We need a pot for people who cook pasta or vegetables most nights and hate getting the colander out. It's a big saucepan with a lid, stockpot size, and one person should be able to drain it over the sink with two hands and the lid on. Four litres of water should be gone within a minute, and anything over 5 mm has to stay in the pot. They should also be able to see the food without lifting the lid. It has to hold at least 5 litres before it spills, and the mouth must be 240 mm inside so that our 24 cm steamer sits in it.

It'll be used on gas, electric and glass-ceramic hobs (no induction), on a 210 mm zone, and it goes in the oven at 200 °C and in the dishwasher. Keep it under 2.5 kg empty with the lid, no more than 400 mm across the handles and 165 mm high, so it fits ovens and cupboard shelves. Every handle should take 100 N without bending for good, straight out of the oven too. After boiling on the hob, people should be able to pick it up with bare hands.

We're planning on 100,000 a year at a middle price. We're a pressed-metal pan maker: our biggest press is 125 tonnes and we have no welding line, so work within that.

---

**What the sink asks for**

Brim full, the pot holds 5.6 L, or 55 N. With 2.4 kg of pot and lid that makes about 79 N, or 39 N a handle. The 100 N rating therefore covers a full pot 2.5 times. When the pot is tipped, its contents push on the lid, so the hands that carry the pot must also hold the lid on.

**Two pairs of handles, one pair of hands**

A loose strainer basket would drain well, but it is one more thing to wash and store. Catches inside the mouth would trap food. I use a straining lid whose two side handles lie over the pot's. The fingers carry the pot grips and the thumbs press on the lid grips. There is no latch yet, and the lid lifts straight off.

One long pot handle loses. With its grip 100 mm out from the wall, a full pot would put 79 N × 0.22 m, about 17 N·m, on one wrist.

The grips must not touch before the lid seats. Their cores are 15.7 mm apart in height and each grip is 12.5 mm thick, which leaves 3.2 mm between them.

**A soft pot that carries its handles**

The body is aluminium 3003, 3.5 mm thick, for even heat. In stainless at this thickness, its 0.49 L of metal would weigh 3.9 kg. Thin stainless would need a bonded base to spread the heat.

A 240 mm bore and 133 mm height give 5.6 L below the lip, which leaves room above 5 L for boiling up. The base bears on a ring 199 mm across and is 0.5 mm hollow when cold, so that it does not rock when hot.

The sheet comes in as H14, but baking the nonstick coat anneals it to a yield of about 41 MPa, or about 30 MPa at 200 °C, so I size for that. At 100 N on a handle I estimate that a 3 mm wall would see 30 MPa round the rivet holes, which leaves no margin straight out of the oven. Bending stress goes with thickness squared, so 3.5 mm brings it down to 30 × (3/3.5)² = 22 MPa.

**Getting water past the lid**

Drain holes in the glass would all have to be drilled before toughening. I put them in a steel skirt that hangs 20 mm into the mouth. Each group has 22 holes of 4.5 mm, or 350 mm². There are two groups, so the lid works either way round.

A pressed spout stands 90° from the handles. Its lip droops 24° and ends beyond the lid's edge, so water leaves under the lid and breaks off clean.

The skirt is 238.5 mm across at the top. A lid at 200 °C grows by 17×10⁻⁶ × 180 × 238.5 = 0.7 mm, so it still enters a cold pot. Below that the skirt tapers 7°, which leaves a way for water behind the holes. At its foot the gap to the wall is 3.2 mm, or 4.1 mm with the lid pushed to one side, so food cannot go round it.

**Handles that bend before they break**

Each core is a flat U of 3 mm stainless 304. Stainless conducts heat poorly, at about 16 W/m·K. On the pot, two 15 mm legs turn down and are cupped to the wall. At 100 N each leg sees 50 N × 52 mm over 22.5 mm³, about 116 MPa, against a yield of about 205. In 2 mm strip it would be 260 MPa.

On the lid, the arms lever over the rim 56 mm from the load: 50 × 56 / 20.9 = 134 MPa.

Both cores share one U in plan, so one silicone grip fits both. It is crowned on the hand's side and bevelled on the side that faces the other grip. There is 35 mm between pot grip and wall for the fingers.

With no welding line, the legs are riveted. Solid aluminium rivets swell in their holes as they are set, which seals the pot.

**Steel on glass, without touching it**

The pane is toughened glass, 245 × 4 mm. A 0.6 mm stainless rim wraps its edge in a bead that lies flat on both faces. The lid handles' tabs bear on this bead, backed by the glass, and are riveted through 10 mm holes in the pane.

Silicone bushes enter each hole from both sides. The rivet has a 7.2 mm shoulder that stops against the tab, so the setting force bypasses the glass, and the shoulder's length, not the riveter, sets how far the bushes are squeezed.

**Making 100,000 a year**

At this volume each shape gets its own tools.

- **Body:** drawn from a disc of about 440 mm, a ratio of 1.8. That asks for one thickness and a generous heel, 24 mm outside. The spout is formed, the edge trimmed and the holes pierced before coating. The rim and lip are cut bright last, so the lid seats on metal. Blanking takes about π × 440 × 3.5 × 100 MPa = 484 kN, or 49 tonnes. Drawing can pull no harder than the wall bears, π × 243.5 × 3.5 × 150 MPa = 402 kN, or 41 tonnes, plus the blank holder.
- **Cores:** blanked and pierced in compound dies. The lid core is the press's heaviest job: 645 mm of cut × 3 × 500 MPa = 970 kN, or 99 tonnes. A form die then turns down and cups the pot legs.
- **Grips:** silicone moulded round the cores, parted in the core's plane. The mould shuts on bare strip, so the grip stops short of the bends.
- **Lid rim:** a welded hoop would save steel, but we cannot weld. A flat ring is flanged down inside and up outside, then pierced. The bead is rolled shut over the glass.
- **Rivets and bushes:** cold headed and compression moulded.

The pane is bought cut, ground, drilled and toughened.

**Order of assembly**

1. Mould the grips on the four cores.
2. Hold the pot handles on the coated body, push the rivets through from inside and upset them outside.
3. Lay the pane in the open rim, with its holes indexed to the drain holes. Bed it in food-safe silicone and roll the bead shut.
4. Fit the bushes, lay on the lid handles, put the rivets in from below, and upset them on the tabs with an orbital riveter.
5. Leak-test the pot and put the lid on.

**Check against the brief**

- **Drain 4 L within a minute:** to be tested. The slot under the lid, about 160 mm² by estimate, sets the rate. At 50 mm of head, 160 mm² × 0.6 × 1 m/s gives 0.096 L/s, or about 42 s. This is slow, and a wider spout would be the cure.
- **Hold back food over 5 mm:** met. Holes are 4.5 mm and the largest gap at the skirt's foot is 4.1 mm.
- **Two hands, lid on:** missed. The layout lets two hands do it, but nothing holds the lid if the thumbs slip. Boiling water could then pour over the cook, so each pair of handles needs a catch, outside the pot and clear of the food. Once these are shut, someone will also lift the pot by the lid grips, so the catches, the lid handles and the glass are to be tested with all 80 N: 55 N of water and up to 2.5 kg of pot and lid. The catches' shape, how they are fixed to the handles and how the thumbs work them have still to be worked out. They are not in the model that follows, and they hold up its release.
- **See the food:** met, through the clear glass pane.
- **5 L before spilling:** met, 5.6 L.
- **240 mm mouth:** met; the bore is clear for 29 mm below the rim, where the rivet heads begin. Any part of the steamer that reaches deeper must be under 235 mm across to pass between them, which is to be checked on the steamer itself.
- **210 mm zone:** met, 199 mm ring. Gas, electric and glass-ceramic hobs all heat aluminium; how flat the base stays when hot is to be tested.
- **Under 2.5 kg:** 2.4 kg as modelled, which leaves under 0.1 kg for the two catches, so it is to be weighed with them on.
- **400 mm wide, 165 mm high:** met, 355 and 146 mm.
- **100 N a handle:** cold, the cores meet it with the pot grips lifted or the lid grips pressed down, at up to 134 MPa against 205. Pulled up, the lid cores miss it: 50 × 84 over the 14 mm³ left beside a rivet hole is 300 MPa. The tabs must be wider there, or the catches must take that pull straight to the pot handles. At 200 °C stainless 304 yields at about 145 MPa, so the hot cores are to be tested, as is the glass round the lid's rivets. The wall should, at 22 MPa against 41 cold and about 30 at 200 °C. The 22 MPa rests on an estimate, so the wall is to be tested both cold and at 200 °C.
- **Oven at 200 °C:** met by every material, silicone being the nearest to its limit at about 230 °C; the handle load at that heat is to be tested, as above.
- **Dishwasher:** to be tested. The bare aluminium rim and pot rivets will dull. Whether that will do is a question for the buyer, still open; if not, the rim must keep its coat and the rivets need one.
- **Bare hands after boiling:** to be tested.
- **125-tonne press, no welding:** met, 99 tonnes at most and no welds. The ring blank for the lid rim wastes its middle unless a smaller lid uses it.
- **Middle price:** not costed.
- **100,000 a year:** not shown; the press hours have still to be added up.

design.py (build123d, millimetres) builds the pieces and their assembly, and ends with product, the parts list, where each made piece names the folder of its shop programs. Its other words: bodies: what moves as one, the first standing still; joins: how the copies of a body hold; joints: a tree, each at 0 in the pose drawn; loose: taken away before the rest moves; order: each copy with the way it comes from, and how far; show: about six seconds of the product at work; set: formed after fitting; in_place: wound, tied or threaded where it sits; carries: the load of its use; yearly: how many are made in a year; spec: the ratings, loads, sizes and flows of such a product; turn: leaves its place by turning.

FILE: design.py
"""Straining stockpot, 6 quart, with a flat glass lid. Handles along y, spout toward -x."""
from math import cos, pi, radians, sin, tan

from build123d import *


# Body, with one spout; the wall opposite is plain
BORE = 240  # the 24 cm cookware size
WALL = 3.5  # carries the handles, oven-hot too, although the bake leaves it soft
POT_R = BORE / 2 + WALL
POT_H = 133
HEEL_R = 24
BASE_HOLLOW = 0.5  # keeps the hot pot from rocking
RIM_CHAMFER = 0.8  # the bright edge, cut after coating, all round and along the lip
SPOUT_ROOT = 15  # below the rim
SPOUT_ROOT_R = 9
SPOUT_FLARE = 40  # degrees off the wall
SPOUT_BLEND = 14
LIP_DROOP = 24  # degrees
LIP_DROOP_R = 8
LIP_START = 117.5  # from the pot's axis

# Lid, from the plane on which it rests
LID_R = 124.5
RIM_T = 0.6
PANE_D, PANE_T, PANE_EDGE_R = 245, 4, 1
PANE_HOLE = 10
PANE_TOP = RIM_T + PANE_T
BEAD_H = PANE_TOP + RIM_T
BEAD_LAND = 3  # lies flat on the glass, which backs it under the tabs
UPSTAND_DRAFT = 1  # degrees, before the bead is closed
SKIRT_GAP = 0.75  # a side, at the top; an oven-hot lid still enters a cold pot
SKIRT_R = BORE / 2 - SKIRT_GAP
SKIRT_H = 20  # ends in a plain, deburred edge that holds no food
SKIRT_TAPER = 7  # degrees; leads the lid in and leaves a way for water behind every drain hole
SKIRT_END_R = SKIRT_R - SKIRT_H * tan(radians(SKIRT_TAPER))
SKIRT_BEND_R = 1
DRAIN_D, DRAIN_PITCH = 4.5, 6
DRAIN_ROWS = [(4.5, 7), (9.7, 8), (14.9, 7)]  # depth and number of holes, within the spout's width

# Bushes of 70 Shore A keep rivets and tabs off the glass; their flanges are drawn at the free thickness
BUSH_D, BUSH_SLEEVE = 15, 1.8
UPPER_GAP, PAD_T = BEAD_H - PANE_TOP, 0.7  # tab to glass, and the pad that is squeezed into it
PAD_TAIL = 13  # the pad runs in past the tab's end, so the rivet clamps the tab down on pad and bead
LOWER_GAP, FLANGE_T = 2.4, 3  # glass to rivet head, and the flange whose spring keeps the clamp tight

# Handle cores: a U of strip, with legs for the pot or tabs for the lid
CORE_T = 3
CORE_CORNER_R = 3
KEY_D, KEY_X = 4.8, 38  # holes that key the grip, near the bar's ends where it bends least
POT_CORE_Z = POT_H - 9
POT_RIVET_Z = POT_H - 35
LEG_ANGLE = 22  # each side of the handle's middle
LEG_W = 15
LEG_TAIL = 11  # from the rivet to the end
LEG_END_R, LEG_CORNER_R = 20, 1
LEG_BEND_R = 7
LEG_FACE_R = POT_R + CORE_T  # the legs are cupped, and lie on the wall over their whole width
ARM_X = LEG_FACE_R * sin(radians(LEG_ANGLE))
ARM_W = LEG_W * cos(radians(LEG_ANGLE))
LID_CORE_Z = POT_H + BEAD_H + CORE_T / 2
LID_RIVET_Y = 84
TAB_END = 72  # from the pot's axis

# Grip
GRIP_START, GRIP_REACH = 135.5, 177.5  # from the pot's axis
GRIP_W, GRIP_T = 19, 12.5
GRIP_SIDE = 6  # height of the upright band
GRIP_CORNER = 6  # cut off at 45 degrees
GRIP_BEVEL, GRIP_CROWN = 6, 8  # how far each runs in from the side
GRIP_CORNER_R, GRIP_EDGE_R = 1.5, 1.2
BAR_Y = GRIP_REACH - GRIP_W / 2

# Rivets; a head is its diameter, its height and the height of its straight side
POT_RIVET_D, POT_RIVET_HOLE = 6, 6.2  # as headed; setting swells it to fill the hole, which seals it
POT_HEAD = (12, 2.5, 0.8)  # inside the pot
POT_UPSET = (10.5, 5.5, 2.5)
LID_RIVET_D, LID_RIVET_HOLE = 4.5, 4.6
SHOULDER_D = 7.2  # keeps the setting force off the glass
LID_SHANKS = [(SHOULDER_D, LOWER_GAP + PANE_T + UPPER_GAP), (LID_RIVET_D, CORE_T)]
LID_HEAD = (BUSH_D, 2.6, 1)  # under the glass
LID_UPSET = (7.5, 2.5, 1.8)

SIDES = (0, 180)
POT_RIVET_PLACES = [Rot(Z=side + leg) * Pos(0, BORE / 2, POT_RIVET_Z) * Rot(X=-90) for side in SIDES for leg in (-LEG_ANGLE, LEG_ANGLE)]
LID_RIVET_PLACES = [Rot(Z=side) * Pos(x, LID_RIVET_Y) for side in SIDES for x in (ARM_X, -ARM_X)]
KEY_SPOTS = [(x, BAR_Y) for x in (-KEY_X, KEY_X)]
DRAIN_SPOTS = [((i - (count - 1) / 2) * DRAIN_PITCH, -depth) for depth, count in DRAIN_ROWS for i in range(count)]
UPRIGHT = (Align.CENTER, Align.CENTER, Align.MIN)


def pot_form(inset, top=POT_H + 8):
    """The solid that the body's outside (inset 0) or inside (inset WALL) bounds, run on past the rim."""
    base_r, flare = POT_R - HEEL_R, radians(SPOUT_FLARE)
    root_r, under = SPOUT_ROOT_R - inset / cos(flare), SPOUT_ROOT_R / 2
    with BuildPart() as form:
        with BuildSketch(Plane.XZ):
            with BuildLine():
                base = TangentArc((0, inset + BASE_HOLLOW), (base_r, inset), tangent=(1, 0))
                heel = RadiusArc(base @ 1, (POT_R - inset, HEEL_R), inset - HEEL_R)
                Polyline(heel @ 1, (POT_R - inset, top), (0, top), base @ 0)
            make_face()
        revolve()
        rise = top - POT_H + SPOUT_ROOT
        with Locations((SPOUT_ROOT_R - POT_R, 0, top - rise - under)):  # the spout: a cone blended into the wall
            Cone(root_r - under * tan(flare), root_r + rise * tan(flare), rise + under, align=UPRIGHT)
        fillet(form.edges().filter_by(GeomType.BSPLINE), SPOUT_BLEND + inset)
    return form.part


def rim_edges(cup):
    """The outer and inner edge of the trimmed rim, without the lines across it."""
    faces = cup.faces().filter_by(lambda face: face.bounding_box().min.Z > POT_H - SPOUT_ROOT / 2)
    edges = [edge for face in faces for edge in face.edges()]
    return [edge for edge in edges if edges.count(edge) == 1]


def make_body():
    with BuildPart() as body:
        add(pot_form(0))
        add(pot_form(WALL), mode=Mode.SUBTRACT)
        with BuildSketch(Plane.XZ):  # the trimmed rim, which droops at the spout
            with BuildLine():
                rim = Line((BORE, POT_H), (-LIP_START, POT_H))
                blend = JernArc(rim @ 1, rim % 1, LIP_DROOP_R, LIP_DROOP)
                lip = PolarLine(blend @ 1, BORE / 2, direction=blend % 1)
                Polyline(lip @ 1, (-BORE, 2 * POT_H), (BORE, 2 * POT_H), rim @ 0)
            make_face()
        extrude(amount=BORE, both=True, mode=Mode.SUBTRACT)
        chamfer(rim_edges(body.part), RIM_CHAMFER)
        with Locations(*POT_RIVET_PLACES):
            Cylinder(POT_RIVET_HOLE / 2, 4 * WALL, mode=Mode.SUBTRACT)
    return body.part


def u_corners(width, start):
    """The right half of a U of this width on the handle's centre line, from the bar's front round to its back."""
    half = width / 2
    cut = GRIP_CORNER - (GRIP_W / 2 - half) * (1 - tan(pi / 8))
    return [(ARM_X + half - cut, BAR_Y + half), (ARM_X + half, BAR_Y + half - cut), (ARM_X + half, start),
            (ARM_X - half, start), (ARM_X - half, BAR_Y - half)]


def u_outline(width, start, corner_r):
    right = u_corners(width, start)
    with BuildSketch() as outline:
        Polygon(*[(-x, y) for x, y in right], *right[::-1], align=None)
        fillet(outline.vertices().filter_by(lambda v: abs(v.Y - GRIP_START) > 1), corner_r)  # a grip's ends stay square
    return outline.sketch


def core_outline():
    """The U that both cores share."""
    with BuildSketch() as outline:
        add(u_outline(ARM_W, TAB_END, CORE_CORNER_R))
        with Locations(*KEY_SPOTS):
            Circle(KEY_D / 2, mode=Mode.SUBTRACT)
    return outline.sketch


def core_plate():
    with BuildPart() as plate:
        extrude(core_outline(), amount=CORE_T / 2, both=True)
    return plate.part


def make_lid_core():
    with BuildPart() as core:
        add(core_plate())
        with Locations(*LID_RIVET_PLACES[:2]):
            Hole(LID_RIVET_HOLE / 2)
    return core.part


def collar():
    """The flanged ring round the pot, of which a pot core is a part."""
    with BuildPart() as ring:
        with BuildSketch(Plane.XZ):
            with BuildLine():
                FilletPolyline((LEG_FACE_R, -POT_H / 3), (LEG_FACE_R, -CORE_T / 2), (BORE, -CORE_T / 2), radius=LEG_BEND_R)
                offset(amount=CORE_T, side=Side.LEFT)
            make_face()
        revolve()
    return ring.part


def make_pot_core():
    end_z, legs = POT_RIVET_Z - POT_CORE_Z - LEG_TAIL, (Rot(Z=LEG_ANGLE), Rot(Z=-LEG_ANGLE))
    leg_x = (POT_R + CORE_T / 2) * sin(radians(LEG_ANGLE))
    with BuildPart() as core:
        with BuildSketch():  # in plan, the arms turn square to the wall where they meet it
            add(core_outline())
            with Locations(*legs):
                Rectangle(4 * LEG_W, LEG_FACE_R, align=(Align.CENTER, Align.MIN), mode=Mode.SUBTRACT)
                Rectangle(LEG_W, LEG_FACE_R, align=(Align.CENTER, Align.MIN))
        extrude(amount=POT_H, both=True)
        add(collar(), mode=Mode.INTERSECT)
        with BuildSketch(Plane.XZ):  # the legs' rounded ends
            with Locations((-leg_x, end_z + LEG_END_R), (leg_x, end_z + LEG_END_R)):
                Circle(LEG_END_R)
            Rectangle(BORE, 2 * (LEG_BEND_R + CORE_T))
        extrude(amount=-BORE, mode=Mode.INTERSECT)
        fillet(core.edges().filter_by(lambda edge: edge.center().Z < end_z + CORE_T and edge.length < 2 * CORE_T), LEG_CORNER_R)
        with Locations(*[Pos(Z=-POT_CORE_Z) * place for place in POT_RIVET_PLACES[:2]]):
            Cylinder(POT_RIVET_HOLE / 2, 2 * (WALL + CORE_T), align=UPRIGHT, mode=Mode.SUBTRACT)
    return core.part


def grip_form():
    """Crowned on the side that the hand takes (+z), bevelled on the side that faces the other grip."""
    def level(z, inset):
        return Pos(Z=z) * u_outline(GRIP_W - 2 * inset, GRIP_START, GRIP_CORNER_R)

    rise = (GRIP_T - GRIP_SIDE) / 2
    with BuildPart() as form:
        loft([level(-GRIP_T / 2, GRIP_BEVEL), level(-GRIP_SIDE / 2, 0), level(GRIP_SIDE / 2, 0)], ruled=True)
        loft([level(GRIP_SIDE / 2, 0), level(GRIP_T / 2 - rise / 3, GRIP_CROWN / 2), level(GRIP_T / 2, GRIP_CROWN)])
        creases = form.edges().filter_by(Plane.XY).filter_by(lambda edge: edge.center().Y > GRIP_START + 1 and edge.center().Z < GRIP_T / 2 - 1)
        fillet(creases, GRIP_EDGE_R)
    return form.part


def make_grip():
    with BuildPart() as grip:
        add(grip_form())
        add(core_plate(), mode=Mode.SUBTRACT)
    return grip.part


def rim_section(upstand=None):
    """Skirt, seat, bead and land."""
    with BuildSketch() as section:
        with BuildLine():
            seat = (LID_R - BEAD_H / 2, 0)
            FilletPolyline((SKIRT_END_R, -SKIRT_H), (SKIRT_R, 0), seat, radius=SKIRT_BEND_R)
            bead = JernArc(seat, (1, 0), BEAD_H / 2, 90 - UPSTAND_DRAFT if upstand else 180)
            PolarLine(bead @ 1, upstand or BEAD_LAND, direction=bead % 1)
            offset(amount=RIM_T, side=Side.LEFT)
        make_face()
    return section.sketch


def make_lid_rim(upstand=None):
    with BuildPart() as rim:
        with BuildSketch(Plane.XZ):
            add(rim_section(upstand))
        revolve()
        with BuildSketch(Plane.YZ):  # two groups of holes, so the lid fits either way round
            with Locations(*DRAIN_SPOTS):
                Circle(DRAIN_D / 2)
        extrude(amount=LID_R, both=True, mode=Mode.SUBTRACT)
    return rim.part


def make_lid_pane():
    with BuildPart() as pane:
        Cylinder(PANE_D / 2, PANE_T, align=UPRIGHT)
        fillet(pane.edges().filter_by(GeomType.CIRCLE), PANE_EDGE_R)
        with Locations(*LID_RIVET_PLACES):
            Hole(PANE_HOLE / 2)
    return pane.part


def cushion_bush(outline, thickness):
    """A sleeve for the hole in the glass, on a flange that lies under z = 0."""
    with BuildPart() as bush:
        extrude(outline, amount=-thickness)
        Cylinder(PANE_HOLE / 2, BUSH_SLEEVE, align=UPRIGHT)
        Hole(SHOULDER_D / 2)
    return bush.part


def make_upper_bush():
    with BuildSketch() as pad:
        with Locations((0, -BUSH_D / 2)):
            RectangleRounded(ARM_W, BUSH_D / 2 + PAD_TAIL, CORE_CORNER_R, align=(Align.CENTER, Align.MIN))
    return cushion_bush(pad.sketch, PAD_T)


def make_lower_bush():
    with BuildSketch() as flange:
        Circle(BUSH_D / 2)
    return cushion_bush(flange.sketch, FLANGE_T)


def rivet_head(d, height, side):
    with BuildPart() as head:
        with BuildSketch(Plane.XZ):
            with BuildLine():
                dome = TangentArc((0, height), (d / 2, side), tangent=(1, 0))
                Polyline(dome @ 1, (d / 2, 0), (0, 0), dome @ 0)
            make_face()
        revolve()
    return head.part


def rivet(head, shanks, upset=None):
    """The head lies under z = 0; shanks are (diameter, length) from the head on."""
    z = 0
    with BuildPart() as part:
        add(rivet_head(*head), rotation=(180, 0, 0))
        for d, length in shanks:
            with Locations((0, 0, z)):
                Cylinder(d / 2, length, align=UPRIGHT)
            z += length
        if upset:
            with Locations((0, 0, z)):
                add(rivet_head(*upset))
    return part.part


def make_pot_rivet():
    d, height, side = POT_UPSET
    with BuildPart() as pot_rivet:
        add(rivet_head(*POT_HEAD), rotation=(180, 0, 0))
        with Locations((0, 0, WALL)):
            add(rivet_head(d, CORE_T + height, CORE_T + side))
        with BuildSketch(Plane.XZ):  # setting beds the heads on the round wall and the cupped leg
            with Locations((0, -BORE / 2)):
                Circle(LEG_FACE_R)
                Circle(BORE / 2, mode=Mode.SUBTRACT)
        extrude(amount=d, both=True, mode=Mode.SUBTRACT)
        with Locations((0, 0, -POT_HEAD[2])):
            Cylinder(POT_RIVET_HOLE / 2, POT_HEAD[2] + WALL + CORE_T + side, align=UPRIGHT)
    return pot_rivet.part


def make_lid_rivet():
    return rivet(LID_HEAD, LID_SHANKS, LID_UPSET)


if __name__ == "__main__":
    pot_core, lid_core, grip = make_pot_core(), make_lid_core(), make_grip()
    pot_rivet, lid_rivet, lower_bush, upper_bush = make_pot_rivet(), make_lid_rivet(), make_lower_bush(), make_upper_bush()
    assembly = Compound(children=[
        Location() * make_body(),  # Body-1
        *[Pos(Z=POT_CORE_Z) * Rot(Z=side) * pot_core for side in SIDES],  # Pot handle core
        *[Pos(Z=POT_CORE_Z) * Rot(Z=side) * Rot(Y=180) * grip for side in SIDES],  # Grip
        *[place * pot_rivet for place in POT_RIVET_PLACES],  # Pot rivet
        Pos(Z=POT_H) * make_lid_rim(),  # Lid rim-1
        Pos(Z=POT_H + RIM_T) * make_lid_pane(),  # Lid pane-1
        *[Pos(Z=POT_H + RIM_T) * place * lower_bush for place in LID_RIVET_PLACES],  # Lower bush
        *[Pos(Z=POT_H + PANE_TOP) * place * Rot(X=180) * upper_bush for place in LID_RIVET_PLACES],  # Upper bush
        *[Pos(Z=LID_CORE_Z) * Rot(Z=side) * lid_core for side in SIDES],  # Lid handle core
        *[Pos(Z=LID_CORE_Z) * Rot(Z=side) * grip for side in SIDES],  # Grip
        *[Pos(Z=POT_H + RIM_T - LOWER_GAP) * place * lid_rivet for place in LID_RIVET_PLACES],  # Lid rivet
    ])


def four(name):
    return [f"{name}-{n}" for n in (1, 2, 3, 4)]


HANDLES = [("Pot handle core-1", "Grip-1"), ("Pot handle core-2", "Grip-2"), ("Lid handle core-1", "Grip-3"), ("Lid handle core-2", "Grip-4")]
UP, DOWN = [0, 0, 1], [0, 0, -1]

product = {
    "name": "Straining stockpot, 6 quart, with glass lid",
    "yearly": 100000,
    "pieces": {
        "Body": {"folder": "body", "material": "aluminium 3003-H14", "finish": "#33333a paint", "inside": "#242428 paint"},
        "Pot handle core": {"folder": "pot_core", "material": "stainless steel 304", "finish": "polished stainless steel"},
        "Lid handle core": {"folder": "lid_core", "material": "stainless steel 304", "finish": "polished stainless steel"},
        "Grip": {"folder": "grip", "material": "silicone", "finish": "#2e3036 rubber"},
        "Pot rivet": {"folder": "pot_rivet", "material": "aluminium 3003-H14", "finish": "aluminium", "set": True},
        "Lid rivet": {"folder": "lid_rivet", "material": "stainless steel 304", "finish": "stainless steel", "set": True},
        "Lid rim": {"folder": "lid_rim", "material": "stainless steel 304", "finish": "polished stainless steel", "set": True},
        "Lower bush": {"folder": "lower_bush", "material": "silicone", "finish": "grey rubber"},
        "Upper bush": {"folder": "upper_bush", "material": "silicone", "finish": "grey rubber"},
        "Lid pane": {"bought": "toughened glass disc 245 x 4, edge ground, four holes 10", "material": "glass", "finish": "clear", "grams": 468},
    },
    "bodies": {
        "pot": ["Body-1"],
        "lid": ["Lid rim-1", "Lid pane-1", *HANDLES[2], *HANDLES[3], *four("Lid rivet"), *four("Lower bush"), *four("Upper bush")],
    },
    "joins": [
        *[[grip, core, "overmould"] for core, grip in HANDLES],
        *[[f"{part} rivet-{n}", f"{part} handle core-{(n + 1) // 2}", "stake"] for part in ("Pot", "Lid") for n in (1, 2, 3, 4)],
        ["Lid rim-1", "Lid pane-1", "stake"],
        ["Lid rim-1", "Lid pane-1", "glue"],  # food-safe silicone fills the bead: it keeps water out and the drain holes square to the handles
    ],
    "joints": [{"name": "lid", "type": "turn-slide", "on": "pot", "moves": "lid", "at": [0, 0, POT_H], "axis": UP,
                "range": {"slide": [0, 90], "turn": [0, 360]}, "loose": True}],  # held by its weight and the thumbs; it turns freely and lifts right off
    "order": [
        *[{"group": core, "steps": [{"put": [core]}, {"put": [grip], "in_place": "poured"}]} for core, grip in HANDLES],
        {"put": ["Body-1"]},
        {"put": ["@Pot handle core-1"], "from": [0, 1, 0], "travel": 30},
        {"put": ["@Pot handle core-2"], "from": [0, -1, 0], "travel": 30},
        *[{"put": [f"Pot rivet-{n}"], "from": list(-Plane(place).z_dir), "travel": 25} for n, place in enumerate(POT_RIVET_PLACES, 1)],
        {"group": "lid", "steps": [
            {"put": ["Lid pane-1"]},
            {"put": ["Lid rim-1"], "from": DOWN, "travel": 20},
            {"put": four("Lower bush"), "from": DOWN, "travel": 30},
            {"put": four("Upper bush"), "from": UP, "travel": 10},
            {"put": ["@Lid handle core-1"], "from": UP, "travel": 20},
            {"put": ["@Lid handle core-2"], "from": UP, "travel": 20},
            {"put": four("Lid rivet"), "from": DOWN, "travel": 40},
        ]},
        {"put": ["@lid"], "from": UP, "travel": 40},
    ],
    "show": [{"move": {"lid.slide": 90}, "seconds": 1.5}, {"move": {"lid.turn": 180}, "seconds": 2.5}, {"move": {"lid.slide": 0}, "seconds": 1.5}],
    "carries": [{"on": ["Body-1"], "newtons": 60}],  # brim full
    "spec": {
        "size": [None, 2 * GRIP_REACH, 146], "grams": 2400,
        "loads": [*[{"on": f"Pot handle core-{n}", "newtons": 100, "way": UP, "at": [0, y, POT_CORE_Z]} for n, y in ((1, BAR_Y), (2, -BAR_Y))],
                  *[{"on": f"Lid handle core-{n}", "newtons": 100, "way": DOWN, "at": [0, y, LID_CORE_Z]} for n, y in ((1, BAR_Y), (2, -BAR_Y))]],
        "flows": [{"of": "water", "bar": 0.01, "in": [0, 0, POT_H / 2], "out": [-LID_R - 1, 0, POT_H - 2], "bore": 3}],
    },
}
